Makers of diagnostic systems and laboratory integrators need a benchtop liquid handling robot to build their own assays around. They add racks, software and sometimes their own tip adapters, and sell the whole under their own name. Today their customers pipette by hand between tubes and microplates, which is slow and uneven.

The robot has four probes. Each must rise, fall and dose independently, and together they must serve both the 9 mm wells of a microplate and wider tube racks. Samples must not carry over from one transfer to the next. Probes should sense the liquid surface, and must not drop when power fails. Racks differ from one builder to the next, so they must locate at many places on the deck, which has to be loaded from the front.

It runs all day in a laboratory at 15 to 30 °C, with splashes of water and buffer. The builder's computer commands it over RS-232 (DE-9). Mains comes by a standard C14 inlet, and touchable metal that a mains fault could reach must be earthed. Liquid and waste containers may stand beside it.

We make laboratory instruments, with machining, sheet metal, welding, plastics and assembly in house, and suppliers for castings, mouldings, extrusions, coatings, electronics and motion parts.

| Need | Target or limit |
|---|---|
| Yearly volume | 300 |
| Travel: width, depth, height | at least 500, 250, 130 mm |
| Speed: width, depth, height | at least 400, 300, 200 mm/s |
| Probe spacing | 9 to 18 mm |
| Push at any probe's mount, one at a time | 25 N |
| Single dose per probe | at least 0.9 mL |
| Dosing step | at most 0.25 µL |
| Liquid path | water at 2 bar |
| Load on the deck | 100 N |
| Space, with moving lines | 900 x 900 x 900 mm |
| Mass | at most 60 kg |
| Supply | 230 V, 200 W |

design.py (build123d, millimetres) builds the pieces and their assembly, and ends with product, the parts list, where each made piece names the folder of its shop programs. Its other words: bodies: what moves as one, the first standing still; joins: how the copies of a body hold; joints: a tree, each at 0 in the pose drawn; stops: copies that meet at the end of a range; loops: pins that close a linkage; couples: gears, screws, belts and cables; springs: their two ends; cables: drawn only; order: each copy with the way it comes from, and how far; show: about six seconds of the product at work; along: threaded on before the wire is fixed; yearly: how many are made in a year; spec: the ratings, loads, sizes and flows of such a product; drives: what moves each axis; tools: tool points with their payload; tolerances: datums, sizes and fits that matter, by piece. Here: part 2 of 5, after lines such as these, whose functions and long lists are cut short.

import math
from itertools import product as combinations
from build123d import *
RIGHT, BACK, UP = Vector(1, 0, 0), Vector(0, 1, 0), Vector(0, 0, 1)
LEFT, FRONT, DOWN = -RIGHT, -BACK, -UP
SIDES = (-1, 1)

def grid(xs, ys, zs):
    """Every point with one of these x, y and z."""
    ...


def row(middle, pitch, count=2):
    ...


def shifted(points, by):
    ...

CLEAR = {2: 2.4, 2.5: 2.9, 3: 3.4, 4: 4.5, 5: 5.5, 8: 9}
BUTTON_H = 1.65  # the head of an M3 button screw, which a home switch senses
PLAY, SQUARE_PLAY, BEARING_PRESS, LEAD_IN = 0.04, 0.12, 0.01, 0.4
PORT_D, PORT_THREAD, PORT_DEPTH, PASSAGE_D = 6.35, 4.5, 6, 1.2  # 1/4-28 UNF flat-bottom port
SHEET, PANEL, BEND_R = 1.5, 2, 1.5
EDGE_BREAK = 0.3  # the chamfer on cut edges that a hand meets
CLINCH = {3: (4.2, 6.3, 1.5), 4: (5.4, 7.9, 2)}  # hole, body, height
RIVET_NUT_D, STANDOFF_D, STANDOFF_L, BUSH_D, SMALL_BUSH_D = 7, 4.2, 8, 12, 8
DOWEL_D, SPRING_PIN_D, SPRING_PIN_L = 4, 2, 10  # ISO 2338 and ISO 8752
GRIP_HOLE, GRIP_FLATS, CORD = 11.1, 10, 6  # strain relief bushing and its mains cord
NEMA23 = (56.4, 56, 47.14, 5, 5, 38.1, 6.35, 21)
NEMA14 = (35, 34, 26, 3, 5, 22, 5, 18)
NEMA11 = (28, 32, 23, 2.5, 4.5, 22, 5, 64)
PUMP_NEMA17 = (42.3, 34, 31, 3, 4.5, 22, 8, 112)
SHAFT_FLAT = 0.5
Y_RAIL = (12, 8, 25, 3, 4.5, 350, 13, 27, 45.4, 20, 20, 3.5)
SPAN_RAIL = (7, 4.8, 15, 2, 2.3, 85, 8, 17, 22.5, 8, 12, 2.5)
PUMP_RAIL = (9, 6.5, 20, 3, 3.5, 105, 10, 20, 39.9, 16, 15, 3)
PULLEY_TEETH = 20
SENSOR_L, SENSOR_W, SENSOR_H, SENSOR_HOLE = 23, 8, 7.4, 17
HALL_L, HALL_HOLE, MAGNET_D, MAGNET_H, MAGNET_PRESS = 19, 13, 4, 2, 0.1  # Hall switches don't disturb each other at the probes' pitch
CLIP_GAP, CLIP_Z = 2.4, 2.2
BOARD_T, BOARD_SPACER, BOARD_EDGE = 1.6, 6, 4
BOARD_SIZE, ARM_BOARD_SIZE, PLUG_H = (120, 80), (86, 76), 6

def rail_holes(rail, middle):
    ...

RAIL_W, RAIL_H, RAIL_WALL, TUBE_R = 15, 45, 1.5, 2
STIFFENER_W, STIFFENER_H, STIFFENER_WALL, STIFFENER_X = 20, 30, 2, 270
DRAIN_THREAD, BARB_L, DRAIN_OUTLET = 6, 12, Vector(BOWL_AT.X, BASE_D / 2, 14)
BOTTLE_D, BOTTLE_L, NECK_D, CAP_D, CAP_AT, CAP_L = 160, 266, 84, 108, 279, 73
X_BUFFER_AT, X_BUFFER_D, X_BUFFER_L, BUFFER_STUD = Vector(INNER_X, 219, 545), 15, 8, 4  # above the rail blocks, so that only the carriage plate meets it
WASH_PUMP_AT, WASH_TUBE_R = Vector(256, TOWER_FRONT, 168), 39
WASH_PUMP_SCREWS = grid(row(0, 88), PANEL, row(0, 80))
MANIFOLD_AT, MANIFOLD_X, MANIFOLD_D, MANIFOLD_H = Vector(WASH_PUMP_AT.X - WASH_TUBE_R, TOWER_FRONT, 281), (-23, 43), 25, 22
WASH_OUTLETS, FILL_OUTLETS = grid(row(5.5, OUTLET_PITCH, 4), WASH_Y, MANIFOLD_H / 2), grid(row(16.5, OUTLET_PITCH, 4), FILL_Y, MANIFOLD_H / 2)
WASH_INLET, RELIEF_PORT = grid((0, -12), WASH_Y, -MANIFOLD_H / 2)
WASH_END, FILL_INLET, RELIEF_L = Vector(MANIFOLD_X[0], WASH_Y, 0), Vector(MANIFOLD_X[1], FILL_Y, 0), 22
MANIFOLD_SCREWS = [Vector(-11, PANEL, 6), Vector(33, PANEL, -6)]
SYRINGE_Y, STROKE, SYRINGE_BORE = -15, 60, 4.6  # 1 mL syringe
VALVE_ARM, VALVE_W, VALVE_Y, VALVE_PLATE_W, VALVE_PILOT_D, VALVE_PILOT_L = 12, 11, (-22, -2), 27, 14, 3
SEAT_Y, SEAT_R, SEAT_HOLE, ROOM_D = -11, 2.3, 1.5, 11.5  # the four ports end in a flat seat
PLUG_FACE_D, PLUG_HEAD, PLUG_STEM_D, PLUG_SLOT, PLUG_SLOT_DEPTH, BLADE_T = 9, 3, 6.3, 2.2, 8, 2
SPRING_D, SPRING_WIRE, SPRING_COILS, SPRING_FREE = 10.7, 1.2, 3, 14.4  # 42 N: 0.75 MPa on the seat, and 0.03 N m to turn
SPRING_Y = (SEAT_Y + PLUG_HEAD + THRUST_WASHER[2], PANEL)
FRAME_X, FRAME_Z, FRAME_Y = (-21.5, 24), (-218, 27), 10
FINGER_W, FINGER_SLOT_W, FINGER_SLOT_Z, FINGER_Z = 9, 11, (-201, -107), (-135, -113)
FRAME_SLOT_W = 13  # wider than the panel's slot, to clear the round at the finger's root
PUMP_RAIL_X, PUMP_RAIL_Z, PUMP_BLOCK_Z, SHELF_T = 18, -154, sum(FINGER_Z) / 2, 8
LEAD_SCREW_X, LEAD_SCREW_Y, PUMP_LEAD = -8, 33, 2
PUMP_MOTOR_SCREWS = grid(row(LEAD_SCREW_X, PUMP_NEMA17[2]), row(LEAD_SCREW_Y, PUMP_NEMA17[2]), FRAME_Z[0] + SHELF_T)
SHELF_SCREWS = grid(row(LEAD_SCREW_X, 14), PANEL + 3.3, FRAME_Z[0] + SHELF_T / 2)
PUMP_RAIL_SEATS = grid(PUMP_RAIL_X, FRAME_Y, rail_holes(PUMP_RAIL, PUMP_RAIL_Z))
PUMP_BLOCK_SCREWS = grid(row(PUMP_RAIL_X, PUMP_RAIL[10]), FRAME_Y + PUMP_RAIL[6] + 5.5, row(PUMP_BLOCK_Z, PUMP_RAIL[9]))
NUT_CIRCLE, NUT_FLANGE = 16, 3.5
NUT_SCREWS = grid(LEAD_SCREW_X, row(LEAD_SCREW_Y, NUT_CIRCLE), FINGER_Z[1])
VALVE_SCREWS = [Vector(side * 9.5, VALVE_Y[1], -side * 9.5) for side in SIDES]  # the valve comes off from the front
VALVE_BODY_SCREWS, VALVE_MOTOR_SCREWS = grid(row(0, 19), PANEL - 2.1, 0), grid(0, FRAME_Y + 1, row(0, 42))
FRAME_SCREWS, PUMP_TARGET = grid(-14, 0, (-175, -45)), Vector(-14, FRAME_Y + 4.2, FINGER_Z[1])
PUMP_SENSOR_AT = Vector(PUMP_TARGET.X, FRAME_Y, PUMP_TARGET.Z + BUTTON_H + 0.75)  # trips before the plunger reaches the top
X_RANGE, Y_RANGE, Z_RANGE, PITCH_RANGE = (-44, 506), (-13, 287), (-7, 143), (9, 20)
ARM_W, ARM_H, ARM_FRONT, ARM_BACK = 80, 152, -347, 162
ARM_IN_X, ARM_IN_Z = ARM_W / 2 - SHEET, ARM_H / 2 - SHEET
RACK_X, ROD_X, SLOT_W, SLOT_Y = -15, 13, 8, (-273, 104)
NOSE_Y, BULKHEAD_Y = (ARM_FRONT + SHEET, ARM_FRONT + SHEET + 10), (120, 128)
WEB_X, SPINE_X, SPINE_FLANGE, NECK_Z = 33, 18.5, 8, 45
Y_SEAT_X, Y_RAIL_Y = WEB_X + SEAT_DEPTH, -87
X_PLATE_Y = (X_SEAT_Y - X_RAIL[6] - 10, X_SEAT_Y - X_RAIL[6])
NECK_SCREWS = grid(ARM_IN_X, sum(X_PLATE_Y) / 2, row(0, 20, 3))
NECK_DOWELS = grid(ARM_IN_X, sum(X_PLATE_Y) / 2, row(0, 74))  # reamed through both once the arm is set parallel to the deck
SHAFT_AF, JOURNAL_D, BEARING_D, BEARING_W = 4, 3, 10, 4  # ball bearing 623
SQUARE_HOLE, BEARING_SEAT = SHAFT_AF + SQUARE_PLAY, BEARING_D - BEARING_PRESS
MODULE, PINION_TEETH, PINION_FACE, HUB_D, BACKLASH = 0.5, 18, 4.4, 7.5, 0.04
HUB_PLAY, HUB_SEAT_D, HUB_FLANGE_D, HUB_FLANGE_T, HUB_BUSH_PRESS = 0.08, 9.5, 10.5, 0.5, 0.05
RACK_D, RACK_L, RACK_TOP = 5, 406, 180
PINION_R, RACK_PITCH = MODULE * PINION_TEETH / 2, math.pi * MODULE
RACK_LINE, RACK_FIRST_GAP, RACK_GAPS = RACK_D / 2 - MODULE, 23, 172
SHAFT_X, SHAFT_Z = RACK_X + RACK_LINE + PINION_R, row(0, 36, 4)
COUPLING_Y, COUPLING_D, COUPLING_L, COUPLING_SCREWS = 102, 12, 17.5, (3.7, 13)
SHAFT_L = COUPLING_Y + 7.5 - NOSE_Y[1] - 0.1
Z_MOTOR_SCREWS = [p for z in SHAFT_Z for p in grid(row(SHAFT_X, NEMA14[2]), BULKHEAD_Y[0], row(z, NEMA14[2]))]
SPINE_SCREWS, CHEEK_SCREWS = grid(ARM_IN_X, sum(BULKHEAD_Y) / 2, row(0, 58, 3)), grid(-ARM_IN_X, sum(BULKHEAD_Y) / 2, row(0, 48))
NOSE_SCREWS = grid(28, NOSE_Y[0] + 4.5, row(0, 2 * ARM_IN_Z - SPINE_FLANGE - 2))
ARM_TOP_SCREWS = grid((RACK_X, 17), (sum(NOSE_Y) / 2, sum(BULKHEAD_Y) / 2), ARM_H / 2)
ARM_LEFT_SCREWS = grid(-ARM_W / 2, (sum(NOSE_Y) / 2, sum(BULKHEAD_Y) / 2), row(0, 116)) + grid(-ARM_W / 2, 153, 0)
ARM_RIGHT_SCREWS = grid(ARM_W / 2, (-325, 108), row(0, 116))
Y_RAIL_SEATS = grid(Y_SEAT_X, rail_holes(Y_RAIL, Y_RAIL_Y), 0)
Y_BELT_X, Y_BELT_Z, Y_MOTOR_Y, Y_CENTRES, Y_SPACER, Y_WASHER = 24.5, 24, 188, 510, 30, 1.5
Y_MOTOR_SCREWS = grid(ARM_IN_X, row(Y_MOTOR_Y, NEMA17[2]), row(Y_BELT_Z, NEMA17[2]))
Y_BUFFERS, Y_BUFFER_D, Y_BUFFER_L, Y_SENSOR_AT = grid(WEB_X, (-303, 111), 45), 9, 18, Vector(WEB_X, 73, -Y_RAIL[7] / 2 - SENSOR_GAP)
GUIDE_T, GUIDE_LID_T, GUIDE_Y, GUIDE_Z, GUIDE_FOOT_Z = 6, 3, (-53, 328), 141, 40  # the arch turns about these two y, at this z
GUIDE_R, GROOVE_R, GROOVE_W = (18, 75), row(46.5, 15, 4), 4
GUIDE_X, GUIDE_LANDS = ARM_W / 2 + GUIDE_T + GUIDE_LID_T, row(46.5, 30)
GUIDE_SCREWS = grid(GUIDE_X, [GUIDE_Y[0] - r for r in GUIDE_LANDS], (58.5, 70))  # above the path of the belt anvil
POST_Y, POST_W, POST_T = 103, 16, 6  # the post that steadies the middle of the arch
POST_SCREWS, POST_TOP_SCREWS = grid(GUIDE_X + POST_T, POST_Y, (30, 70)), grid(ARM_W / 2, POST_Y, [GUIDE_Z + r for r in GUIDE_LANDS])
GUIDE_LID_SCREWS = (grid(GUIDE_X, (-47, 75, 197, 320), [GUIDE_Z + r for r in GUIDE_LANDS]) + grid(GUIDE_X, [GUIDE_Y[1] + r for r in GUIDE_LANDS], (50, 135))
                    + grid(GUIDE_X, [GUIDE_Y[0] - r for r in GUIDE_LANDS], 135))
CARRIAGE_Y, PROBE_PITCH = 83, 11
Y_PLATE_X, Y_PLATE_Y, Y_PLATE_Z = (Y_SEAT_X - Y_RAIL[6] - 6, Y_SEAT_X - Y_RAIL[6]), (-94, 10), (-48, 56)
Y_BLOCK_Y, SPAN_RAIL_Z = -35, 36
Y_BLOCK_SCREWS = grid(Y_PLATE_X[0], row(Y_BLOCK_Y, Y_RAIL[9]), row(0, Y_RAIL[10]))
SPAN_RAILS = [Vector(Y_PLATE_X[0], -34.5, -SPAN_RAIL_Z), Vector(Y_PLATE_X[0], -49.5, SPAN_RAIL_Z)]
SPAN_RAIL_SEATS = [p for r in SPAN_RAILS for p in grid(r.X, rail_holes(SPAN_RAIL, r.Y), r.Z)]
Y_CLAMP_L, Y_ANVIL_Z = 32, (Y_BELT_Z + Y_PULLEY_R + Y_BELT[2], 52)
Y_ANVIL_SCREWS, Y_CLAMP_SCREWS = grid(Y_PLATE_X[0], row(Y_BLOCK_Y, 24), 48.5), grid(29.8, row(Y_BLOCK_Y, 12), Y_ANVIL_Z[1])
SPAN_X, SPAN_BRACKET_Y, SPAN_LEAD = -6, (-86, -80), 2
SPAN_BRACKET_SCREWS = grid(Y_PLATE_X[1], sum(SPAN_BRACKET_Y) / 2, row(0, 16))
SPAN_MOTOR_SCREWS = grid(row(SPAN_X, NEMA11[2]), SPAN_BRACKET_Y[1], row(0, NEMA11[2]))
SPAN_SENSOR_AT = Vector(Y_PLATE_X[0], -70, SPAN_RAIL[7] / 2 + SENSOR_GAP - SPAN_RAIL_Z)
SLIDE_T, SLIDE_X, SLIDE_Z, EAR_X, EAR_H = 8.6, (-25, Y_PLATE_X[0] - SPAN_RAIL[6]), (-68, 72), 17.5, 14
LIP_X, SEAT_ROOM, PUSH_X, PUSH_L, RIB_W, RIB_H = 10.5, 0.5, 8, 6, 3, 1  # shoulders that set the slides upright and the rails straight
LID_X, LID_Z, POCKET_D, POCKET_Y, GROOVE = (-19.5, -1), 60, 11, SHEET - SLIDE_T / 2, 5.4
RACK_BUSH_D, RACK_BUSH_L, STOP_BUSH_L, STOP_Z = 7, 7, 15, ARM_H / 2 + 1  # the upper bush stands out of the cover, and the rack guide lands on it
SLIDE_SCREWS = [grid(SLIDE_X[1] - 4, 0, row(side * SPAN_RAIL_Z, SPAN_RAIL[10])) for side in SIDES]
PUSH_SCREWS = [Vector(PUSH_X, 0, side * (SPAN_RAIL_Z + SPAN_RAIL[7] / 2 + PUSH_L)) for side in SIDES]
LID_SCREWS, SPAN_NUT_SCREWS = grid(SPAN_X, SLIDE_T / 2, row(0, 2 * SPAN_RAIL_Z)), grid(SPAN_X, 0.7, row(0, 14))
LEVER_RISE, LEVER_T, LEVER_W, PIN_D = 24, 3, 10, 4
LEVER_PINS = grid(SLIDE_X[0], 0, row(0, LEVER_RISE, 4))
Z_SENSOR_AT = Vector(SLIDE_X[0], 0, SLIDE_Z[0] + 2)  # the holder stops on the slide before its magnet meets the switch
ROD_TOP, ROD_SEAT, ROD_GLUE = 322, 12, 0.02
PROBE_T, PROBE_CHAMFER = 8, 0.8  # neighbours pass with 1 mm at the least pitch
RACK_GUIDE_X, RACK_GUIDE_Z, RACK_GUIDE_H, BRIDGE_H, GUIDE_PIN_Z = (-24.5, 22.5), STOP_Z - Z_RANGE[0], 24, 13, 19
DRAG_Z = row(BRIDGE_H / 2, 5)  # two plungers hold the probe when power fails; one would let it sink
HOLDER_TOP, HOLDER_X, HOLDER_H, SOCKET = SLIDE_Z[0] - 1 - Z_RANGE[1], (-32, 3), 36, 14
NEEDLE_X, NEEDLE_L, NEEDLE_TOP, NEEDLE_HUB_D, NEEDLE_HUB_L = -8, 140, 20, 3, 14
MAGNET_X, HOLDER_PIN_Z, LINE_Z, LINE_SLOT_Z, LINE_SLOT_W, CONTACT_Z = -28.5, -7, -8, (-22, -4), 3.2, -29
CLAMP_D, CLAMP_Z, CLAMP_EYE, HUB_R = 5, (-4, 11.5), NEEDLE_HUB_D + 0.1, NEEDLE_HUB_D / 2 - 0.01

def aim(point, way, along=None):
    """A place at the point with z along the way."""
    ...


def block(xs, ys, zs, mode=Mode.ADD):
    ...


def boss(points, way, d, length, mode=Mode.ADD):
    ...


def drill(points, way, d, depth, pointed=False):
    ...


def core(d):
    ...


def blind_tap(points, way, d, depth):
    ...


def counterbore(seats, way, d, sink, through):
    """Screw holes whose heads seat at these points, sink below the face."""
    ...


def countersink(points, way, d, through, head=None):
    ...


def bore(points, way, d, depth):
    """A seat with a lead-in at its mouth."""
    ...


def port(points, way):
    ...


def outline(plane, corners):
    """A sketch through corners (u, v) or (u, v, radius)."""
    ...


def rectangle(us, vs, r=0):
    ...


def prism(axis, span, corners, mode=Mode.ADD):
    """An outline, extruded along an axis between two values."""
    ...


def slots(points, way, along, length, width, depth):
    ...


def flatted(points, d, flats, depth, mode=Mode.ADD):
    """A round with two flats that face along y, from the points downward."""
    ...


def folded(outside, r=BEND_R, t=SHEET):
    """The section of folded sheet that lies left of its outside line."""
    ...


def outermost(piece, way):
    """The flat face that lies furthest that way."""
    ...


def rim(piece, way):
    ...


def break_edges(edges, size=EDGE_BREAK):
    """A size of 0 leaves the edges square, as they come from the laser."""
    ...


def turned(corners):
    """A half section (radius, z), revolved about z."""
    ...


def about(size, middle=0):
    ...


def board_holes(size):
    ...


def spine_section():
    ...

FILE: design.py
def make_spine():
    web, end, through = (WEB_X, ARM_IN_X), X_PLATE_Y[1], ARM_IN_X - WEB_X
    with BuildPart() as spine:
        prism("y", (NOSE_Y[1], end), spine_section())
        block((SPINE_X, Y_SEAT_X), (BULKHEAD_Y[0], end), about(ARM_H), Mode.SUBTRACT)  # the tail is the web alone
        block((WEB_X, Y_SEAT_X), (NOSE_Y[1], BULKHEAD_Y[0]), about(Y_RAIL[0] + 0.1), Mode.SUBTRACT)  # rail seat
        for side in SIDES:
            prism("x", web, rectangle((BULKHEAD_Y[1] + 2, end + 20), sorted((side * NECK_Z, side * 100)), 8), Mode.SUBTRACT)
        for y in row(-125, 96, 4):
            prism("x", web, rectangle(about(80, y), (-54, -20), 8), Mode.SUBTRACT)
        drill(Y_RAIL_SEATS + [Y_SENSOR_AT + DOWN * SENSOR_HOLE], RIGHT, 3, through)
        drill(shifted(ARM_RIGHT_SCREWS, LEFT * SHEET), LEFT, 3, through)
        mounts = [Vector(ARM_IN_X, p.Y, p.Z) for p in GUIDE_SCREWS + POST_SCREWS]
        drill([p for p in mounts if p.Z < ARM_IN_Z - SPINE_FLANGE], LEFT, 4, through)
        blind_tap([p for p in mounts if p.Z > ARM_IN_Z - SPINE_FLANGE], LEFT, 4, 10)
        drill(NECK_SCREWS, LEFT, CLEAR[4], through)
        drill(NECK_DOWELS, LEFT, DOWEL_D, through)
        countersink(SPINE_SCREWS, LEFT, 4, through)
        slots(Y_MOTOR_SCREWS, LEFT, BACK, 7.5, CLEAR[3], through)  # the motor slides to tighten the belt
        blind_tap([Vector(p.X, NOSE_Y[1], p.Z) for p in NOSE_SCREWS], BACK, 4, 12)
        drill(Y_BUFFERS + grid(WEB_X, Y_MOTOR_Y - Y_CENTRES, Y_BELT_Z), RIGHT, 4, through)
        drill([Vector(p.X, p.Y + CARRIAGE_Y, ARM_IN_Z) for p in Y_CLAMP_SCREWS], DOWN, 6, SPINE_FLANGE + 2)  # a driver reaches the belt clamp
    return spine.part


def make_cheek():
    with BuildPart() as cheek:
        xs = (-ARM_IN_X, -Y_SEAT_X)
        prism("x", xs, rectangle((BULKHEAD_Y[0] - 3, X_PLATE_Y[1]), about(2 * NECK_Z), 2))
        countersink(CHEEK_SCREWS, RIGHT, 4, 5)
        drill([Vector(-p.X, p.Y, p.Z) for p in NECK_SCREWS], RIGHT, CLEAR[4], 5)
        drill([ARM_LEFT_SCREWS[-1] + RIGHT * SHEET], RIGHT, 3, 5)
    return cheek.part


def cover_holes(ys):
    """Tapped holes for the arm cover's screws in a cross plate."""
    for seats, way in ((ARM_TOP_SCREWS, DOWN), (ARM_LEFT_SCREWS, RIGHT)):
        blind_tap([p + way * SHEET for p in seats if ys[0] < p.Y < ys[1]], way, 3, 5.5)


def make_bulkhead():
    z, neck = ARM_IN_Z, NECK_Z + 4
    with BuildPart() as plate:
        prism("y", BULKHEAD_Y, [(-ARM_IN_X, -z, 2), (Y_SEAT_X, -z), (Y_SEAT_X, z), (-ARM_IN_X, z, 2), (-ARM_IN_X, neck), (-Y_SEAT_X, neck, 3.5), (-Y_SEAT_X, -neck, 3.5), (-ARM_IN_X, -neck)])
        bore(grid(SHAFT_X, BULKHEAD_Y[1], SHAFT_Z), FRONT, NEMA14[5], 8)
        drill(Z_MOTOR_SCREWS, BACK, CLEAR[3], 8)
        prism("y", BULKHEAD_Y, rectangle((12, 30), about(30, Y_BELT_Z + 4), 3.5), Mode.SUBTRACT)  # belt
        prism("y", BULKHEAD_Y, rectangle((12, 31.5), (-46, -12), 3.5), Mode.SUBTRACT)  # cables
        blind_tap(shifted(SPINE_SCREWS, LEFT * 5), LEFT, 4, 8.5)
        blind_tap(shifted(CHEEK_SCREWS, RIGHT * 5), RIGHT, 4, 8.5)
        cover_holes(BULKHEAD_Y)
    return plate.part


def make_nose_plate():
    with BuildPart() as plate:
        prism("y", NOSE_Y, rectangle((-ARM_IN_X, ARM_IN_X - 2), about(2 * ARM_IN_Z), 2))
        bore(grid(SHAFT_X, NOSE_Y[1], SHAFT_Z), FRONT, BEARING_SEAT, BEARING_W)
        drill(grid(SHAFT_X, NOSE_Y[1], SHAFT_Z), FRONT, 8, 10)
        counterbore(NOSE_SCREWS, BACK, 4, 4.5, 10)
        cover_holes(NOSE_Y)
    return plate.part


def make_arm_cover(edge=EDGE_BREAK):
    with BuildPart() as cover:
        prism("y", (ARM_FRONT, ARM_BACK), folded([(ARM_W / 2, ARM_H / 2), (-ARM_W / 2, ARM_H / 2), (-ARM_W / 2, -ARM_H / 2)]))
        for x in (RACK_X, ROD_X):
            prism("z", (ARM_IN_Z, ARM_H / 2), rectangle(about(SLOT_W, x), SLOT_Y, 1), Mode.SUBTRACT)
        top = outermost(cover, UP).edges().sort_by(Axis.X)[1:]  # all but the line of the bend
        break_edges(top + rim(cover, LEFT).filter_by(Axis.Z) + rim(cover, DOWN).filter_by(Axis.Y), edge)
        drill(ARM_TOP_SCREWS, DOWN, CLEAR[3], SHEET)
        drill(ARM_LEFT_SCREWS, RIGHT, CLEAR[3], SHEET)
    return cover.part


def make_arm_side(edge=EDGE_BREAK):
    with BuildPart() as side:
        prism("z", (-ARM_H / 2, ARM_IN_Z - 0.2), folded([(0.3 - ARM_IN_X, ARM_FRONT), (ARM_W / 2, ARM_FRONT), (ARM_W / 2, ARM_BACK)]))
        prism("y", (ARM_FRONT, NOSE_Y[0]), [(-ARM_IN_X, ARM_IN_Z - 2), (2 - ARM_IN_X, ARM_IN_Z), (-ARM_IN_X, ARM_IN_Z)], Mode.SUBTRACT)  # clears the cover's bend
        top = rim(side, UP).sort_by(Axis.X)[1:]  # all but the line of the relief
        break_edges(top + rim(side, DOWN), edge)
        drill(ARM_RIGHT_SCREWS, LEFT, CLEAR[3], SHEET)
        drill([Vector(ARM_W / 2, p.Y, p.Z) for p in GUIDE_SCREWS + POST_SCREWS], LEFT, 5, SHEET)
    return side.part


def arch(inner, outer, foot=GUIDE_FOOT_Z):
    (y0, y1), z = GUIDE_Y, GUIDE_Z
    return [(y0 - outer, foot), (y0 - inner, foot), (y0 - inner, z + inner, inner), (y1 + inner, z + inner, inner), (y1 + inner, foot),
            (y1 + outer, foot), (y1 + outer, z + outer, outer), (y0 - outer, z + outer, outer)]


def make_tube_guide():
    x = ARM_W / 2 + GUIDE_T
    with BuildPart() as guide:
        prism("x", (ARM_W / 2, x), arch(*GUIDE_R))
        for r in GROOVE_R:
            prism("x", (x - GROOVE_W, x), arch(*about(GROOVE_W, r)), Mode.SUBTRACT)
        drill(shifted(GUIDE_SCREWS, LEFT * GUIDE_LID_T) + shifted(POST_TOP_SCREWS, RIGHT * GUIDE_T), LEFT, CLEAR[4], GUIDE_T)
        drill(shifted(GUIDE_LID_SCREWS, LEFT * GUIDE_LID_T), LEFT, 2.5, GUIDE_T)
    return guide.part


def make_tube_guide_lid():
    with BuildPart() as lid:
        prism("x", (GUIDE_X - GUIDE_LID_T, GUIDE_X), arch(*GUIDE_R))
        drill(GUIDE_SCREWS + [Vector(GUIDE_X, p.Y, p.Z) for p in POST_TOP_SCREWS], LEFT, CLEAR[4], GUIDE_LID_T)
        drill(GUIDE_LID_SCREWS, LEFT, CLEAR[2.5], GUIDE_LID_T)
    return lid.part


def make_guide_post():
    with BuildPart() as post:
        block((GUIDE_X, GUIDE_X + POST_T), about(POST_W, POST_Y), (POST_SCREWS[0].Z - POST_W / 2, POST_TOP_SCREWS[1].Z + POST_W / 2))
        drill(POST_SCREWS, LEFT, CLEAR[4], POST_T)
        drill([Vector(GUIDE_X, p.Y, p.Z) for p in POST_TOP_SCREWS], RIGHT, 4, POST_T)
    return post.part


def make_z_shaft():
    """Square bar along z, with a journal below z = 0."""
    with BuildPart() as shaft:
        block(about(SHAFT_AF), about(SHAFT_AF), (0, SHAFT_L))
        r = JOURNAL_D / 2
        turned([(0, -BEARING_W), (r - 0.3, -BEARING_W), (r, 0.3 - BEARING_W), (r, 0), (0, 0)])
    return shaft.part


def make_coupling():
    r = COUPLING_D / 2
    with BuildPart() as coupling:
        turned([(0, 0), (r - 0.4, 0), (r, 0.4), (r, COUPLING_L - 0.4), (r - 0.4, COUPLING_L), (0, COUPLING_L)])
        block(about(SQUARE_HOLE), about(SQUARE_HOLE), (0, COUPLING_L), Mode.SUBTRACT)
        bore(grid(0, 0, COUPLING_L), DOWN, NEMA14[6], 10)
        drill(grid(-r, 0, COUPLING_SCREWS), RIGHT, 3, r)
    return coupling.part


# Probe carriage
def make_y_carriage():
    """The rear slide stands on a pad as high and wide as a rail block; each rail lies against a rib."""
    face = Y_PLATE_X[0]
    with BuildPart() as plate:
        prism("x", Y_PLATE_X, rectangle(Y_PLATE_Y, Y_PLATE_Z, 3))
        block((SLIDE_X[1], face), about(SLIDE_T), about(SPAN_RAIL[7], SPAN_RAIL_Z))
        for side, rail in zip(SIDES, SPAN_RAILS):
            edge = SPAN_RAIL_Z - SPAN_RAIL[0] / 2
            block((face - RIB_H, face), about(SPAN_RAIL[5] - 12, rail.Y), (side * edge, side * (edge - RIB_W)))
        counterbore(shifted(Y_BLOCK_SCREWS, RIGHT), RIGHT, 3, 1, 6)
        drill(Y_ANVIL_SCREWS, RIGHT, CLEAR[3], 6)
        drill(SPAN_BRACKET_SCREWS, LEFT, CLEAR[3], 6)
        drill(SPAN_RAIL_SEATS, RIGHT, 2, 6)
        blind_tap(shifted(SLIDE_SCREWS[1], RIGHT * 4), RIGHT, 2, 5)
        drill([SPAN_SENSOR_AT + UP * SENSOR_HOLE], RIGHT, 3, 6)
        drill(grid(face, Y_PLATE_Y[0] + 5, -21), RIGHT, CLEAR[3], 6)  # a tie holds the flat cable here
    return plate.part


def make_y_belt_anvil():
    with BuildPart() as anvil:
        block((Y_PLATE_X[1], WEB_X - 0.5), about(Y_CLAMP_L, Y_BLOCK_Y), Y_ANVIL_Z)
        drill(Y_CLAMP_SCREWS, DOWN, CLEAR[3], Y_ANVIL_Z[1] - Y_ANVIL_Z[0])
        blind_tap(shifted(Y_ANVIL_SCREWS, RIGHT * 6), RIGHT, 3, 7)
    return anvil.part


def make_span_bracket():
    with BuildPart() as bracket:
        block((SPAN_X - 14.5, Y_PLATE_X[0]), SPAN_BRACKET_Y, about(NEMA11[0]))
        bore(grid(SPAN_X, SPAN_BRACKET_Y[0], 0), BACK, NEMA11[5], 6)
        drill(SPAN_MOTOR_SCREWS, FRONT, CLEAR[2.5], 6)
        blind_tap(shifted(SPAN_BRACKET_SCREWS, LEFT * 6), LEFT, 3, 5)
    return bracket.part


def lever_slots():
    """From where to where each pin lies along the lever, over the range of pitch."""
    return [[k * math.hypot(LEVER_RISE, pitch) for pitch in PITCH_RANGE] for k in (1, 2, 3)]


def make_span_lever():
    """Along x from its pivot."""
    with BuildPart() as lever:
        prism("z", (0, LEVER_T), rectangle((-LEVER_W / 2, round(lever_slots()[-1][1]) + 6), about(LEVER_W), 4))
        drill(grid(0, 0, 0), UP, PIN_D, LEVER_T)
        for near, far in lever_slots():
            slots(grid(round((near + far) / 2), 0, 0), UP, RIGHT, round(far - near) + PIN_D + 2, PIN_D, LEVER_T)
    return lever.part


def probe_slide(rail):
    """For the lower rail (0) or the upper (1). A set screw pushes the block against the seat's inner shoulder, and the other rail's blocks pass through a wider notch.
    There is a pocket at every shaft; the pinion sits in one of them."""
    (x0, x1), (z0, z1), face, side = SLIDE_X, SLIDE_Z, SLIDE_T / 2, SIDES[rail]
    inner, outer = about(SPAN_RAIL[7], SPAN_RAIL_Z)
    push = Vector(PUSH_X, 0, SLIDE_Z[rail])
    with BuildPart() as slide:
        prism("y", about(SLIDE_T), [(x0, z0, 1), (LIP_X, z0, 0.5), (LIP_X, z1 - EAR_H, 2.6), (EAR_X, z1 - EAR_H, 1), (EAR_X, z1, 1), (x0, z1, 1)])
        block((x1, LIP_X), about(SLIDE_T), (side * inner, side * (outer + SEAT_ROOM)), Mode.SUBTRACT)
        block((x1 - SEAT_ROOM, LIP_X), about(SLIDE_T), about(SPAN_RAIL[7] + 2 * SEAT_ROOM, -side * SPAN_RAIL_Z), Mode.SUBTRACT)
        drill([push], DOWN * side, CLEAR[2.5], abs(push.Z - PUSH_SCREWS[rail].Z) - 1)
        drill([push], DOWN * side, 2.5, abs(push.Z) - outer)
        counterbore(SLIDE_SCREWS[rail], RIGHT, 2, x1 - 4 - x0, 4)
        prism("y", (face - SHEET, face), rectangle(LID_X, about(2 * LID_Z), 2.5), Mode.SUBTRACT)
        prism("y", (POCKET_Y, face), rectangle(about(GROOVE, RACK_X), about(2 * LID_Z - 1), 2.2), Mode.SUBTRACT)
        drill(grid(SHAFT_X, POCKET_Y, SHAFT_Z), BACK, POCKET_D, SLIDE_T)
        drill(grid(SHAFT_X, -face, SHAFT_Z), BACK, HUB_SEAT_D, SLIDE_T)
        drill(grid(SPAN_X, -face, 0), BACK, 6, SLIDE_T)
        drill(LID_SCREWS, FRONT, 2, SLIDE_T)
        if rail == 0:
            counterbore(SPAN_NUT_SCREWS, FRONT, 2, face, SLIDE_T)
        for end, way, depth in ((z0, UP, RACK_BUSH_L), (z1, DOWN, z1 + STOP_BUSH_L - STOP_Z)):
            bore(grid(RACK_X, 0, end), way, RACK_BUSH_D, depth)
            drill(grid(RACK_X, 0, end), way, 5.2, 15)
        drill(LEVER_PINS + [Z_SENSOR_AT + UP * HALL_HOLE], RIGHT, 3, RACK_X - x0)
        drill(grid(ROD_X, 0, z1), DOWN, RACK_D + ROD_GLUE, ROD_SEAT)
    return slide.part


def make_probe_slide():
    return probe_slide(1)


def make_lower_probe_slide():
    return probe_slide(0)


def make_slide_lid():
    face = SLIDE_T / 2
    with BuildPart() as lid:
        prism("y", (face - SHEET, face), rectangle((LID_X[0] + 0.1, LID_X[1] - 0.1), about(2 * LID_Z - 0.2), 2.5))
        drill(grid(SHAFT_X, face, SHAFT_Z), FRONT, HUB_SEAT_D, SHEET)
        drill(grid(SPAN_X, face, 0), FRONT, 6, SHEET)
        countersink(LID_SCREWS, FRONT, 2, SHEET, head=3.9)
    return lid.part


def make_pinion():
    pressure = math.radians(20)
    base, tip, root = PINION_R * math.cos(pressure), PINION_R + MODULE, PINION_R - 1.25 * MODULE
    involute = lambda r: math.tan(math.acos(base / r)) - math.acos(base / r)
    half = lambda r: (RACK_PITCH / 2 - BACKLASH) / (2 * PINION_R) + involute(PINION_R) - involute(max(r, base))
    polar = lambda r, a: (r * math.cos(a), r * math.sin(a))
    radii, step, hub, end = (base, PINION_R, tip), 2 * math.pi / PINION_TEETH, (HUB_D - HUB_PLAY) / 2, SLIDE_T / 2 - 0.1
    with BuildPart() as pinion:
        with BuildSketch(Plane.XY.offset(-PINION_FACE / 2)):
            with BuildLine():
                for a in (k * step for k in range(PINION_TEETH)):
                    for side in SIDES:
                        Line(polar(root, a + side * half(base)), polar(base, a + side * half(base)))
                        ThreePointArc(*[polar(r, a + side * half(r)) for r in radii])
                    ThreePointArc(polar(tip, a - half(tip)), polar(tip, a), polar(tip, a + half(tip)))
                    ThreePointArc(polar(root, a + half(base)), polar(root, a + step / 2), polar(root, a + step - half(base)))
            make_face()
        extrude(amount=PINION_FACE, dir=UP)
        turned([(0, -end), (hub - 0.2, -end), (hub, 0.2 - end), (hub, end - 0.2), (hub - 0.2, end), (0, end)])
        block(about(SQUARE_HOLE), about(SQUARE_HOLE), about(SLIDE_T), Mode.SUBTRACT)
    return pinion.part


def make_pinion_bush():
    """Its flange seats on z = 0."""
    inner, outer, flange = HUB_D / 2, (HUB_SEAT_D + HUB_BUSH_PRESS) / 2, HUB_FLANGE_D / 2
    with BuildPart() as bush:
        turned([(inner, -HUB_FLANGE_T), (flange, -HUB_FLANGE_T), (flange, 0), (outer, 0), (outer, SHEET - 0.2), (outer - 0.2, SHEET), (inner, SHEET)])
    return bush.part


def make_rack():
    """Round bar along z from its lower end, with its teeth toward +x."""
    slope, depth, r = math.tan(math.radians(20)), 1.25 * MODULE, RACK_D / 2
    half = RACK_PITCH / 4
    gap = [(RACK_LINE - depth, depth * slope - half), (RACK_LINE + 1, -half - slope), (RACK_LINE + 1, half + slope), (RACK_LINE - depth, half - depth * slope)]
    with BuildPart() as rack:
        turned([(0, 0), (r - 0.4, 0), (r, 0.4), (r, RACK_L - 0.4), (r - 0.4, RACK_L), (0, RACK_L)])
        cutter = extrude(outline(Plane.XZ, gap), RACK_D, both=True, mode=Mode.PRIVATE)
        with Locations(*[(0, 0, RACK_FIRST_GAP + k * RACK_PITCH) for k in range(RACK_GAPS)]):
            add(cutter, mode=Mode.SUBTRACT)
        drill(grid(-r, 0, [z - RACK_TOP + RACK_L for z in (HOLDER_TOP + HOLDER_PIN_Z, RACK_GUIDE_Z + GUIDE_PIN_Z)]), RIGHT, SPRING_PIN_D, RACK_D)
    return rack.part


def rack_bush(length):
    inner, outer = RACK_D / 2 + PLAY, (RACK_BUSH_D - PLAY) / 2
    with BuildPart() as bush:
        turned([(inner, 0), (outer - 0.3, 0), (outer, 0.3), (outer, length), (inner, length)])
    return bush.part


def make_rack_bush():
    return rack_bush(RACK_BUSH_L)


def make_stop_bush():
    return rack_bush(STOP_BUSH_L)


def make_guide_rod():
    """Along z from the top of the slide, in whose ear it is bonded."""
    r, top = RACK_D / 2, ROD_TOP - SLIDE_Z[1]
    with BuildPart() as rod:
        turned([(0, -ROD_SEAT), (r - 0.4, -ROD_SEAT), (r, 0.4 - ROD_SEAT), (r, top - 0.4), (r - 0.4, top), (0, top)])
    return rod.part


def make_rack_guide():
    """Pinned to the rack, it rides on the rod and keeps the probe from turning; two drag plungers press on the rod."""
    (x0, x1), wall, h = RACK_GUIDE_X, RACK_X + SPRING_PIN_L / 2, RACK_GUIDE_H
    with BuildPart() as guide:
        prism("y", about(PROBE_T), [(x0, 0, 1), (x1, 0, 1), (x1, BRIDGE_H, 1), (wall, BRIDGE_H, 2), (wall, h, 1), (x0, h, 1)])
        drill(grid(RACK_X, 0, h), DOWN, RACK_D, h)
        drill(grid(ROD_X, 0, BRIDGE_H), DOWN, RACK_D + 0.1, BRIDGE_H)
        slots(grid(x0, 0, h - 9), RIGHT, UP, 13, 3.2, 3)
        drill(grid(x0, 0, GUIDE_PIN_Z), RIGHT, SPRING_PIN_D, wall - x0)
        drill(grid(x1, 0, DRAG_Z), LEFT, 3, x1 - ROD_X)
    return guide.part


def make_probe_holder():
    """Hangs from z = 0. It stays dry: the line comes in through the slot and is pushed straight on the needle."""
    (x0, x1), h, pin = HOLDER_X, HOLDER_H, about(SPRING_PIN_L, RACK_X)
    with BuildPart() as holder:
        prism("y", about(PROBE_T), [(x0, 0, 1.2), (x0, 6 - h, 2), (x0 + 7, 6 - h, 1.5), (x0 + 7, -16, 2.2), (x0 + 12, -16, 2.2), (x0 + 12, -h, 2), (x1, -h, 2), (x1, 0, 2)])
        chamfer([edge for face in holder.faces().filter_by(Plane.XZ) for edge in face.edges()], PROBE_CHAMFER)
        drill(grid(RACK_X, 0, 0), DOWN, RACK_D, SOCKET)
        slots(grid(x1, 0, sum(LINE_SLOT_Z) / 2), LEFT, UP, LINE_SLOT_Z[1] - LINE_SLOT_Z[0], LINE_SLOT_W, x1 - pin[1])
        drill(grid(x0, 0, HOLDER_PIN_Z), RIGHT, CLEAR[2], pin[0] - x0)
        drill(grid(x0, 0, HOLDER_PIN_Z), RIGHT, SPRING_PIN_D, pin[1] - x0)
        drill(grid(MAGNET_X, 0, 0), DOWN, MAGNET_D - MAGNET_PRESS, MAGNET_H)
        drill(grid(NEEDLE_X, 0, -h), UP, NEEDLE_HUB_D, NEEDLE_TOP)
        drill(grid(x1, 0, CONTACT_Z), LEFT, CLAMP_D + 0.05, x1 - NEEDLE_X - CLAMP_Z[0] + 0.5, pointed=True)
    return holder.part


def make_needle_clamp():
    """Along z from its eye. The set screw pinches the needle's hub in the eye, so that hold and contact are metal on metal."""
    with BuildPart() as clamp:
        turned(rectangle((0, CLAMP_D / 2), CLAMP_Z))
        drill(grid(0, -CLAMP_D / 2, 0), BACK, CLAMP_EYE, CLAMP_D)
        drill(grid(0, 0, CLAMP_Z[1]), DOWN, 3, CLAMP_Z[1] - CLAMP_Z[0])
    return clamp.part


# Syringe pumps
def make_pump_frame():
    t = FRAME_Y - PANEL
    with BuildPart() as frame:
        prism("y", (PANEL, FRAME_Y), rectangle(FRAME_X, FRAME_Z, 2))
        prism("y", (PANEL, FRAME_Y), rectangle(about(FRAME_SLOT_W), FINGER_SLOT_Z, 3.5), Mode.SUBTRACT)
        drill(grid(0, PANEL, 0), BACK, VALVE_PILOT_D, t)
        counterbore(SHELF_SCREWS, BACK, 3, 3.3, t)
        drill([Vector(p.X, PANEL, p.Z) for p in VALVE_SCREWS], BACK, 3, t)
        drill(PUMP_RAIL_SEATS + shifted(VALVE_MOTOR_SCREWS, FRONT) + [PUMP_SENSOR_AT + UP * SENSOR_HOLE], FRONT, 3, t)
        drill(shifted(FRAME_SCREWS, BACK * PANEL), BACK, 4, t)
    return frame.part


def make_pump_shelf():
    with BuildPart() as shelf:
        block(about(43, LEAD_SCREW_X), (FRAME_Y, LEAD_SCREW_Y + 22), (FRAME_Z[0], FRAME_Z[0] + SHELF_T))
        bore(grid(LEAD_SCREW_X, LEAD_SCREW_Y, FRAME_Z[0]), UP, PUMP_NEMA17[5], SHELF_T)
        drill(PUMP_MOTOR_SCREWS, DOWN, CLEAR[3], SHELF_T)
        blind_tap([Vector(p.X, FRAME_Y, p.Z) for p in SHELF_SCREWS], BACK, 3, 8.5)
    return shelf.part

def make_plunger_carriage():
    w, seat, h = FINGER_W / 2, FRAME_Y + PUMP_RAIL[6], FINGER_Z[1] - FINGER_Z[0]
    xs, back = about(24, LEAD_SCREW_X - 0.5), LEAD_SCREW_Y + 12
    with BuildPart() as carriage:
        prism("z", FINGER_Z, [(-w, SYRINGE_Y - 6, 3), (w, SYRINGE_Y - 6, 3), (w, seat, 3), (PUMP_RAIL_X + 11.5, seat), (PUMP_RAIL_X + 11.5, seat + 5.5), (xs[1], seat + 5.5, 3),
                              (xs[1], back, 4), (xs[0], back, 4), (xs[0], FRAME_Y + 1, 1), (-w, FRAME_Y + 1, 3)])
        drill(grid(LEAD_SCREW_X, LEAD_SCREW_Y, FINGER_Z[1]), DOWN, 10.3, h)
        drill(NUT_SCREWS + grid(0, SYRINGE_Y, FINGER_Z[1]), DOWN, CLEAR[3], h)
        drill(PUMP_BLOCK_SCREWS, FRONT, CLEAR[3], 5.5)
        blind_tap([PUMP_TARGET], DOWN, 3, 7)
    return carriage.part


VALVE_PORTS = (LEFT, RIGHT, UP, DOWN)


def make_valve_body():
    a, w = VALVE_ARM, VALVE_W / 2
    quarter = [(a, -w, 1), (a, w, 1), (w, w, 3)]
    with BuildPart() as body:
        prism("y", VALVE_Y, [(u * c - v * s, u * s + v * c, r) for c, s in ((1, 0), (0, 1), (-1, 0), (0, -1)) for u, v, r in quarter])
        drill(grid(0, SEAT_Y, 0), BACK, ROOM_D, VALVE_Y[1] - SEAT_Y)
        drill(grid(0, SEAT_Y + 5, -a), UP, PASSAGE_D, a)  # a leak drips out here
        for way in VALVE_PORTS:
            mouth = [Vector(0, SYRINGE_Y, 0) + way * a]
            drill([Vector(0, SEAT_Y, 0) + way * SEAT_R], FRONT, SEAT_HOLE, SEAT_Y - SYRINGE_Y + 0.8, pointed=True)
            drill(mouth, -way, PASSAGE_D, a - SEAT_R)
            port(mouth, -way)
        blind_tap([Vector(p.X, VALVE_Y[1], p.Z) for p in VALVE_BODY_SCREWS], FRONT, 2, 7)
    return body.part


def make_valve_plug():
    """Along z from its face, which the spring holds on the seat; the groove joins two neighbouring ports."""
    nose, collar, stem, length = PLUG_FACE_D / 2, ROOM_D / 2 - 0.1, PLUG_STEM_D / 2, PANEL + VALVE_PILOT_L - SEAT_Y
    with BuildPart() as plug:
        turned([(0, 0), (nose, 0), (nose, 1), (collar, 1), (collar, PLUG_HEAD), (stem, PLUG_HEAD), (stem, length - 0.3), (stem - 0.3, length), (0, length)])
        slots([Vector(-SEAT_R / 2, SEAT_R / 2, 0)], UP, RIGHT + BACK, math.sqrt(2) * SEAT_R + SEAT_HOLE, SEAT_HOLE, PASSAGE_D)
        block(about(PLUG_SLOT), about(2 * PLUG_STEM_D), (length - PLUG_SLOT_DEPTH, length), Mode.SUBTRACT)
    return plug.part


def make_valve_plate():
    """Shuts the spring in, so that the valve is changed as one; its pilot enters the pump frame."""
    t = PANEL - VALVE_Y[1]
    with BuildPart() as plate:
        prism("y", (VALVE_Y[1], PANEL), rectangle(about(VALVE_PLATE_W), about(VALVE_PLATE_W), 3.5))
        boss(grid(0, PANEL, 0), BACK, VALVE_PILOT_D - 0.1, VALVE_PILOT_L)
        drill(grid(0, VALVE_Y[1], 0), BACK, ROOM_D - 0.5, t)
        drill(grid(0, PANEL, 0), BACK, 7, VALVE_PILOT_L)
        counterbore(VALVE_BODY_SCREWS, FRONT, 2, t, t)
        drill(VALVE_SCREWS, BACK, CLEAR[3], t)
    return plate.part


def make_valve_spring():
    with BuildPart() as spring:
        turned(rectangle((SPRING_D / 2 - SPRING_WIRE, SPRING_D / 2), (0, SPRING_Y[1] - SPRING_Y[0])))
    return spring.part


def make_manifold():
    with BuildPart() as manifold:
        prism("y", (-MANIFOLD_D, 0), rectangle(MANIFOLD_X, about(MANIFOLD_H), 2))
        for end, way, last in ((WASH_END, RIGHT, WASH_OUTLETS[-1]), (FILL_INLET, LEFT, FILL_OUTLETS[0])):
            drill([end], way, core(5), abs(last.X - end.X) + 2, pointed=True)
            port([end], way)
        drill(WASH_OUTLETS + FILL_OUTLETS, DOWN, PASSAGE_D, MANIFOLD_H / 2)
        port(WASH_OUTLETS + FILL_OUTLETS, DOWN)
        drill([WASH_INLET, RELIEF_PORT], UP, 2.4, MANIFOLD_H / 2)
        port([WASH_INLET, RELIEF_PORT], UP)
        blind_tap(shifted(MANIFOLD_SCREWS, FRONT * PANEL), FRONT, 3, 9)
    return manifold.part


# Boards
def bare_board(size):
    with BuildPart() as board:
        prism("z", (0, BOARD_T), rectangle(about(size[0]), about(size[1])))
        drill(board_holes(size), UP, 3.2, BOARD_T)
    return board.part


def make_controller_board():
    return bare_board(BOARD_SIZE)


def make_driver_board():
    return bare_board(BOARD_SIZE)


def make_arm_board():
    return bare_board(ARM_BOARD_SIZE)


# Bought parts
CAP_HEAD = {2: (3.8, 1.5), 2.5: (4.5, 2), 3: (5.5, 2.5), 4: (7, 3), 5: (8.5, 4)}
BUTTON_HEAD = {2.5: (4.7, 1.4, 1.5), 3: (5.7, BUTTON_H, 2), 4: (7.6, 2.2, 2.5), 5: (9.5, 2.75, 3), 8: (14, 4.4, 5)}
NUT = {3: (5.5, 2.4), 4: (7, 3.2)}
STANDARDS = {"Cap": "ISO4762", "Button": "ISO7380", "Countersunk": "ISO10642", "Set": "ISO4026"}


def hexagon(z, af, height, mode=Mode.ADD):
    with BuildSketch(Plane.XY.offset(z)) as sketch:
        RegularPolygon(af / 2, 6, major_radius=False)
    extrude(sketch.sketch, height, mode=mode)


def make_screw(kind, d, length):
    r, tip = d / 2, 0.12 * d
    shank = [(0, -length), (r - tip, -length), (r, tip - length)]
    with BuildPart() as screw:
        if kind == "Cap":
            (head, key), top = CAP_HEAD[d], d
            turned(shank + [(r, 0), (head / 2, 0), (head / 2, 0.9 * d), (head / 2 - 0.1 * d, d), (0, d)])
        elif kind == "Button":
            head, top, key = BUTTON_HEAD[d]
            turned(shank + [(r, 0), (head / 2, 0), (head / 2, 0.55 * top, 0.5 * top), (0.22 * head, top), (0, top)])
        elif kind == "Serrated":
            head, top, key = BUTTON_HEAD[d]
            turned(shank + [(r, 0), (1.18 * d, 0), (1.18 * d, 0.2 * d), (head / 2 - 0.3, 0.2 * d), (0.22 * head, top), (0, top)])
        elif kind == "Countersunk":
            head, top, key = (1.9 if d == 2 else 2.24) * d, 0, 0.625 * d
            turned(shank + [(r, r - head / 2), (head / 2, 0), (0, 0)])
        else:
            top, key = 0, d / 2
            turned(shank + [(r, 0), (0, 0)])
        hexagon(top, key, -0.4 * d, Mode.SUBTRACT)
    return screw.part


def make_ring(d, inner, length):
    """Spacers, washers, bearing rings and press-in standoffs, on z = 0."""
    with BuildPart() as ring:
        turned(rectangle((inner / 2, d / 2), (0, length)))
    return ring.part


def make_turned(corners):
    with BuildPart() as part:
        turned(corners)
    return part.part


def make_nut(d):
    with BuildPart() as nut:
        hexagon(0, *NUT[d])
        drill(grid(0, 0, 0), UP, d, NUT[d][1])
    return nut.part


def make_clinch_nut(d):
    hole, body, height = CLINCH[d]
    return make_turned([(d / 2, -0.9), (hole / 2, -0.9), (hole / 2, 0), (body / 2, 0), (body / 2, height), (d / 2, height)])


def make_cable_clip(width):
    """Sticks on z = 0; the cable runs along x under its sprung finger."""
    y, top = width / 2, 1 + CLIP_GAP
    with BuildPart() as clip:
        prism("x", about(15), [(-y - 1.5, 0), (y, 0), (y, 1), (-y, 1), (-y, top), (y, top), (y, top + 1), (-y - 1.5, top + 1, 1)])
    return clip.part


def make_rivet_nut():
    """M5, as set in the stiffener's wall."""
    r, wall = RIVET_NUT_D / 2, STIFFENER_WALL
    return make_turned([(2.8, -1), (5, -1), (5, 0), (r, 0), (r, wall), (4.7, wall), (4.7, wall + 1.3), (r, wall + 1.3), (r, 9), (2.5, 9), (2.5, 3.5), (2.8, 3.5)])


def make_bush(d):
    r, inner = d / 2, d / 2 - 1.25
    return make_turned([(inner, -5), (r, -5), (r, 0), (r + 1.5, 0), (r + 1.5, 1), (inner, 1)])


def make_cord_grip():
    """Its head seats on z = 0; the barb springs out under the wall."""
    r, catch = GRIP_HOLE / 2, -RAIL_WALL - 0.1
    with BuildPart() as grip:
        turned([(CORD / 2, -9), (r - 0.9, -9), (r + 0.5, catch), (r - 0.1, catch), (r - 0.1, 0), (CORD / 2, 0)])
        block(about(2 * GRIP_HOLE), about(GRIP_FLATS - 0.2), (-9, 0), Mode.INTERSECT)
        block(about(1.2), about(GRIP_HOLE), (-9, 0), Mode.SUBTRACT)
        flatted(grid(0, 0, 6), GRIP_HOLE + 3, GRIP_FLATS + 2.4, 6)
        drill(grid(0, 0, 0), UP, CORD, 6)
    return grip.part


def make_dowel(length):
    r = DOWEL_D / 2
    return make_turned([(0, 0), (r - 0.4, 0), (r, 0.4), (r, length - 0.4), (r - 0.4, length), (0, length)])


def make_magnet():
    r = MAGNET_D / 2
    return make_turned([(0, 0), (r - 0.15, 0), (r, 0.2), (r, MAGNET_H - 0.2), (r - 0.15, MAGNET_H), (0, MAGNET_H)])


def make_spring_pin():
    r, (a, b) = SPRING_PIN_D / 2, about(SPRING_PIN_L)
    with BuildPart() as pin:
        turned([(r - 0.4, a), (r - 0.2, a), (r, a + 0.45), (r, b - 0.45), (r - 0.2, b), (r - 0.4, b)])
        block(about(0.25), (-r, 0), (a, b), Mode.SUBTRACT)
    return pin.part


def make_stepper(motor):
    size, length, square, thread, depth, pilot, shaft, _ = motor
    with BuildPart() as case:
        block(about(size), about(size), (-length, 0))
        chamfer(case.edges().filter_by(Axis.Z), 0.07 * size)
        boss(grid(0, 0, 0), UP, pilot - PLAY, 1.6)
        drill(grid(0, 0, 1.6), DOWN, shaft + 0.1, length - 3)
        holes = grid(row(0, square), row(0, square), 0)
        if motor is NEMA23:  # plain holes in a flange, with the corners behind it cut away
            drill(holes, DOWN, 5.1, depth)
            with Locations(*[Vector(1.1 * p.X, 1.1 * p.Y, -depth) for p in holes]):
                Box(14, 14, length, align=(Align.CENTER, Align.CENTER, Align.MAX), mode=Mode.SUBTRACT)
        else:
            drill(holes, DOWN, thread, depth)
        block((size / 2 - 5, size / 2), about(14), (2 - length, 7 - length), Mode.SUBTRACT)  # socket for the keyed plug
    return case.part


def make_stepper_shaft(motor, flat=True):
    r, reach, rear = (motor[6] - 0.01) / 2, motor[7], 4.7 - motor[1]
    with BuildPart() as shaft:
        turned([(0, rear), (r, rear), (r, reach - 0.3), (r - 0.3, reach), (0, reach)])
        if flat:
            block((-r - 1, SHAFT_FLAT - motor[6] / 2), about(2 * r), (3, reach), Mode.SUBTRACT)
    return shaft.part


def make_pump_nut():
    with BuildPart() as nut:
        turned([(4, -10), (5.1, -10), (5.1, 0), (10.9, 0), (10.9, NUT_FLANGE), (4, NUT_FLANGE)])
        drill(grid(0, row(0, NUT_CIRCLE), 0), UP, 3, NUT_FLANGE)
    return nut.part


def make_span_nut():
    with BuildPart() as nut:
        prism("z", (0, 3), rectangle(about(10), about(19), 3))
        boss(grid(0, 0, 0), UP, 8, 10)
        drill(grid(0, 0, 0), UP, NEMA11[6], 10)
        drill(grid(0, [p.Z for p in SPAN_NUT_SCREWS], 0), UP, 2, 3)
    return nut.part


def make_valve_motor():
    with BuildPart() as motor:
        boss(grid(0, 0, 0), DOWN, 35, 32)
        prism("z", (-1, 0), rectangle(about(8), about(50), 3.5))
        drill(grid(0, [p.Z for p in VALVE_MOTOR_SCREWS], 0), DOWN, CLEAR[3], 1)
        drill(grid(0, 0, 0), DOWN, 5.1, 12)
    return motor.part


def make_valve_motor_shaft():
    with BuildPart() as shaft:
        boss(grid(0, 0, -11.9), UP, 5, 23.9)
        for side in SIDES:
            block((side * BLADE_T / 2, side * 3), about(5), (3.5, 12), Mode.SUBTRACT)
    return shaft.part


def rail_section(rail, play=0):
    w, h, waist = rail[0] / 2 + play, rail[1], 0.42 * rail[0] + play
    half = [(w, -play), (w, 0.45 * h), (waist, 0.58 * h), (waist, 0.68 * h), (w, 0.8 * h), (w, h + play)]
    return half + [(-y, z) for y, z in half[::-1]]


def make_rail(rail):
    with BuildPart() as bar:
        prism("x", about(rail[5]), rail_section(rail))
        counterbore(grid(rail_holes(rail, 0), 0, rail[1] - rail[4]), DOWN, rail[3], rail[4], rail[1])
    return bar.part


def block_holes(rail):
    return grid(row(0, rail[9]), row(0, rail[10]), rail[6])


def make_rail_block(rail):
    height, width, length = rail[6:9]
    with BuildPart() as carriage:
        block(about(0.66 * length), about(width), (0.22 * height, height))
        block(about(length), about(width - 1), (0.22 * height, height - 0.5))  # end caps with wipers
        prism("x", about(length), rail_section(rail, 0.04), Mode.SUBTRACT)
        drill(block_holes(rail), DOWN, rail[3], rail[11])
    return carriage.part


def make_belt(belt, centres):
    """Round two pulleys on the x axis, the first at the origin."""
    pitch, width, back, land, depth = belt
    r = PULLEY_TEETH * pitch / (2 * math.pi)

    def spot(s, h):
        half, s = divmod(s, centres + math.pi * r)
        turn = max(s - centres, 0) / r
        x, y = min(s, centres) + (r + h) * math.sin(turn), (r + h) * math.cos(turn)
        return (centres - x, -y, -width / 2) if half % 2 else (x, y, -width / 2)

    tooth = [(-0.33 * pitch, -land), (-0.17 * pitch, -land - depth), (0.17 * pitch, -land - depth), (0.33 * pitch, -land)]
    teeth = [spot(k * pitch + s, h) for k in range(1, round(2 * centres / pitch) + PULLEY_TEETH + 1) for s, h in tooth]
    with BuildPart() as loop:
        with BuildSketch(Plane.XY.offset(-width / 2), mode=Mode.PRIVATE) as smooth:
            SlotCenterPoint((centres / 2, 0), (centres, 0), 2 * (r + back))
        extrude(Face(smooth.sketch.wire(), [Wire.make_polygon(teeth)]), width, dir=UP)
    return loop.part


def toothed_wheel(belt, pulley):
    """Teeth and flanges about z = 0."""
    (pitch, _, _, land, depth), (flange, flange_t, face, _, _) = belt, pulley
    r = PULLEY_TEETH * pitch / (2 * math.pi) - land - 0.02
    with BuildSketch(Plane.XY.offset(-face / 2)) as teeth:
        Circle(r)
        with PolarLocations(r, PULLEY_TEETH):
            Polygon((0.3, 0.38 * pitch), (-depth - 0.05, 0.2 * pitch), (-depth - 0.05, -0.2 * pitch), (0.3, -0.38 * pitch), align=None, mode=Mode.SUBTRACT)
    extrude(teeth.sketch, face, dir=UP)
    for side in SIDES:
        boss(grid(0, 0, side * face / 2), UP * side, flange, flange_t)


def hub_screw_z(pulley):
    return -pulley[2] / 2 - pulley[1] - pulley[4] / 2


def make_pulley(belt, pulley, shaft):
    with BuildPart() as wheel:
        toothed_wheel(belt, pulley)
        boss(grid(0, 0, -pulley[2] / 2 - pulley[1]), DOWN, pulley[3], pulley[4])
        drill(grid(0, 0, -20), UP, shaft, 40)
        drill(grid(0, 0, hub_screw_z(pulley)), LEFT, 3, pulley[3])
    return wheel.part


def make_idler(belt, pulley):
    with BuildPart() as wheel:
        toothed_wheel(belt, pulley)
        drill(grid(0, 0, -20), UP, 6.04, 40)
    return wheel.part


def make_idler_stud(pulley, seat, thread, length):
    """Seats at z = -seat."""
    half = pulley[2] / 2 + pulley[1] + 0.05
    with BuildPart() as stud:
        turned([(0, -seat - length), (thread / 2, -seat - length), (thread / 2, -seat), (4.5, -seat), (4.5, -half), (3, -half), (3, half), (4.5, half), (4.5, half + 1.5), (0, half + 1.5)])
        hexagon(half + 1.5, 3, -3, Mode.SUBTRACT)
    return stud.part


def make_belt_clamp(belt, length, screws, hole, reach, heel, thickness):
    """Grooved plate along x; the anvil's face is z = 0, the belt lies about y = 0, the screws at y = -reach."""
    pitch, width, back, land, depth = belt
    grip = back + land + depth - 0.1
    with BuildPart() as clamp:
        block(about(length), (-reach - heel, width / 2 + 0.5), (0, thickness))
        block(about(length), (-width / 2 - 0.3, width), (0, grip), Mode.SUBTRACT)
        drill(grid(row(0, screws), -reach, 0), UP, hole, thickness)
    return clamp.part


def make_switch(length, hole):
    """On z = 0, with its sensing face at x = 0."""
    with BuildPart() as switch:
        block((0, length), about(SENSOR_W), (0, SENSOR_H))
        drill(grid(hole, 0, 0), UP, 3.2, SENSOR_H)
    return switch.part


def make_buffer(d, length):
    return make_turned([(0, -5), (BUFFER_STUD / 2, -5), (BUFFER_STUD / 2, 0), (d / 2, 0), (d / 2, length, 1), (0, length)])


def make_fitting(d, nose, bore_d=PASSAGE_D):
    """Finger-tight nut with its ferrule; the port's mouth is z = 0."""
    with BuildPart() as fitting:
        turned([(bore_d / 2, -nose), (core(d) / 2 - 0.1, -nose), (core(d) / 2 - 0.1, -4), (d / 2, -4), (d / 2, 1.5), (d / 2 + 0.8, 1.5), (d / 2 + 0.8, 8), (d / 2, 9.5), (bore_d / 2, 9.5)])
    return fitting.part


def make_barb(d, shank, bore_d, neck):
    """The port's mouth is z = 0; the hexagon stands a neck's length off it."""
    r, stem = bore_d / 2, bore_d / 2 + 0.7
    with BuildPart() as barb:
        turned([(r, shank[0][1]), *shank, (d / 2, 2), (stem, 2), (stem, 8), (stem + 0.7, 8), (stem - 0.2, BARB_L), (r, BARB_L)])
        hexagon(neck, round(1.4 * d), 4 - neck)
        drill(grid(0, 0, 0), UP, bore_d, 4)
    return barb.part


def make_inlet_barb():
    """Seals with its nose on the port's floor."""
    nose = core(PORT_D) / 2 - 0.1
    return make_barb(PORT_D, [(nose, -PORT_DEPTH), (nose, -4), (PORT_D / 2, -4)], 2.4, 1)


def make_relief_valve():
    nose, r, top = core(PORT_D) / 2 - 0.1, PORT_D / 2, RELIEF_L
    with BuildPart() as valve:
        turned([(1.2, -PORT_DEPTH), (nose, -PORT_DEPTH), (nose, -4), (r, -4), (r, 1), (4, 1), (4, top - 8), (1.5, top - 8), (1.5, top - 4), (2.1, top - 4), (1.4, top), (1, top),
                (1, top - 10), (0, top - 10), (0, 4), (1.2, 4)])
        hexagon(5, 9, 4)
    return valve.part


def make_drain_barb():
    """Seals with its shoulder on the bowl."""
    return make_barb(8, [(4, -DRAIN_THREAD)], 4.2, 0)


def make_syringe_barrel():
    """Hangs from the valve's lower port at z = 0."""
    r, nose = SYRINGE_BORE / 2, core(PORT_D) / 2 - 0.1
    return make_turned([(0.6, PORT_DEPTH), (nose, PORT_DEPTH), (nose, 4), (PORT_D / 2, 4), (PORT_D / 2, -1), (4.5, -1), (4.5, -9), (3.75, -9), (3.75, -85), (4.5, -85), (4.5, -89),
                        (r, -89), (r, -11), (0.6, -11)])


def make_syringe_plunger():
    foot, r = FINGER_Z[1] + VALVE_ARM, (SYRINGE_BORE - 0.02) / 2
    return make_turned([(0, -11.3), (r, -11.3), (r, -18), (1.8, -18), (1.8, foot + 8), (4, foot + 8), (4, foot), (1.5, foot), (1.5, foot + 5.5), (0, foot + 5.5)])


def make_needle():
    """One smooth bore from the tip to the line, which is pushed on the stub at the top. The holder's underside is z = 0."""
    top, hub, tip = NEEDLE_TOP, NEEDLE_HUB_L, -NEEDLE_L
    return make_turned([(0.4, top), (0.6, top), (0.85, top - 1), (0.85, hub), (HUB_R - 0.3, hub), (HUB_R, hub - 0.3), (HUB_R, 0), (3, 0), (3, -3), (1, -6), (1, tip + 10), (0.55, tip), (0.4, tip)])


def make_ring_terminal(d):
    with BuildPart() as tag:
        boss(grid(0, 0, 0), UP, 2 * d, 0.6)
        block((0, 10), about(3), (0, 0.6))
        block((5.5, 10), about(3), (0, 2.4))
        drill(grid(0, 0, 0), UP, d + 0.2, 0.6)
    return tag.part


def make_wash_pump_head():
    with BuildPart() as head:
        prism("y", (-36, 0), rectangle(about(104), (-48, 64), 5))
        drill(grid(0, -4, 0), FRONT, 2 * WASH_TUBE_R + 7.2, 28)
        drill(grid(row(0, 2 * WASH_TUBE_R), -18, 0), UP, 7.1, 64)
        drill(grid(0, 0, 0), FRONT, 8.06, 36)
        drill(shifted(WASH_PUMP_SCREWS, FRONT * PANEL), FRONT, 4, 12)
    return head.part


def make_wash_pump_clips():
    with BuildPart() as clips:
        for side in SIDES:
            prism("y", (-42, -36), rectangle(about(30, side * 37), (42, 64), 2))
            boss(grid(side * 44, -42, 53), FRONT, 7, 4)
        block(about(44), (-38, -36), (61, 64))
        prism("y", (-36, -30), [(-12, 64), (-5, 64), (3, 78, 1), (0, 80, 1)])  # the latch that opens the head
        block((-12, -5), (-38, -30), (64, 66))
    return clips.part


def make_wash_pump_motor():
    with BuildPart() as motor:
        prism("y", (0, 50), rectangle(about(42.3), about(42.3), 4))
        drill(grid(0, 0, 0), BACK, 8.06, 40)
    return motor.part


def make_wash_pump_rotor():
    with BuildPart() as rotor:
        boss(grid(0, 39.9, 0), FRONT, 8, 75)
        for turn in (30, 150, 270):
            way = Vector(math.cos(math.radians(turn)), 0, math.sin(math.radians(turn)))
            boss([way * (WASH_TUBE_R - 12.6) + FRONT * 8], FRONT, 18, 20)
            for y in (-5, -28):
                with BuildSketch(Plane(aim(Vector(0, y, 0), FRONT, way))):
                    SlotCenterPoint((13, 0), (26, 0), 14)
                extrude(amount=3)
    return rotor.part


def make_wash_pump_tube():
    r = WASH_TUBE_R
    with BuildPart() as tube:
        with BuildLine(Plane.XZ.offset(18)):
            Line((-r, 76), (-r, 0))
            ThreePointArc((-r, 0), (0, -r), (r, 0))
            Line((r, 0), (r, 76))
        with BuildSketch(Plane((-r, -18, 76))):
            Circle(3.5)
            Circle(2, mode=Mode.SUBTRACT)
        sweep()
    return tube.part


def make_bottle():
    r, n, w, mouth = BOTTLE_D / 2, NECK_D / 2, 2, CAP_AT + 40
    return make_turned([(0, 0), (r, 0, 42), (r, BOTTLE_L, 20), (n, BOTTLE_L + 2, 5), (n, mouth), (n - 6, mouth), (n - 6, BOTTLE_L - w, 7), (r - w, BOTTLE_L - w, 18), (r - w, w, 40), (0, w)])
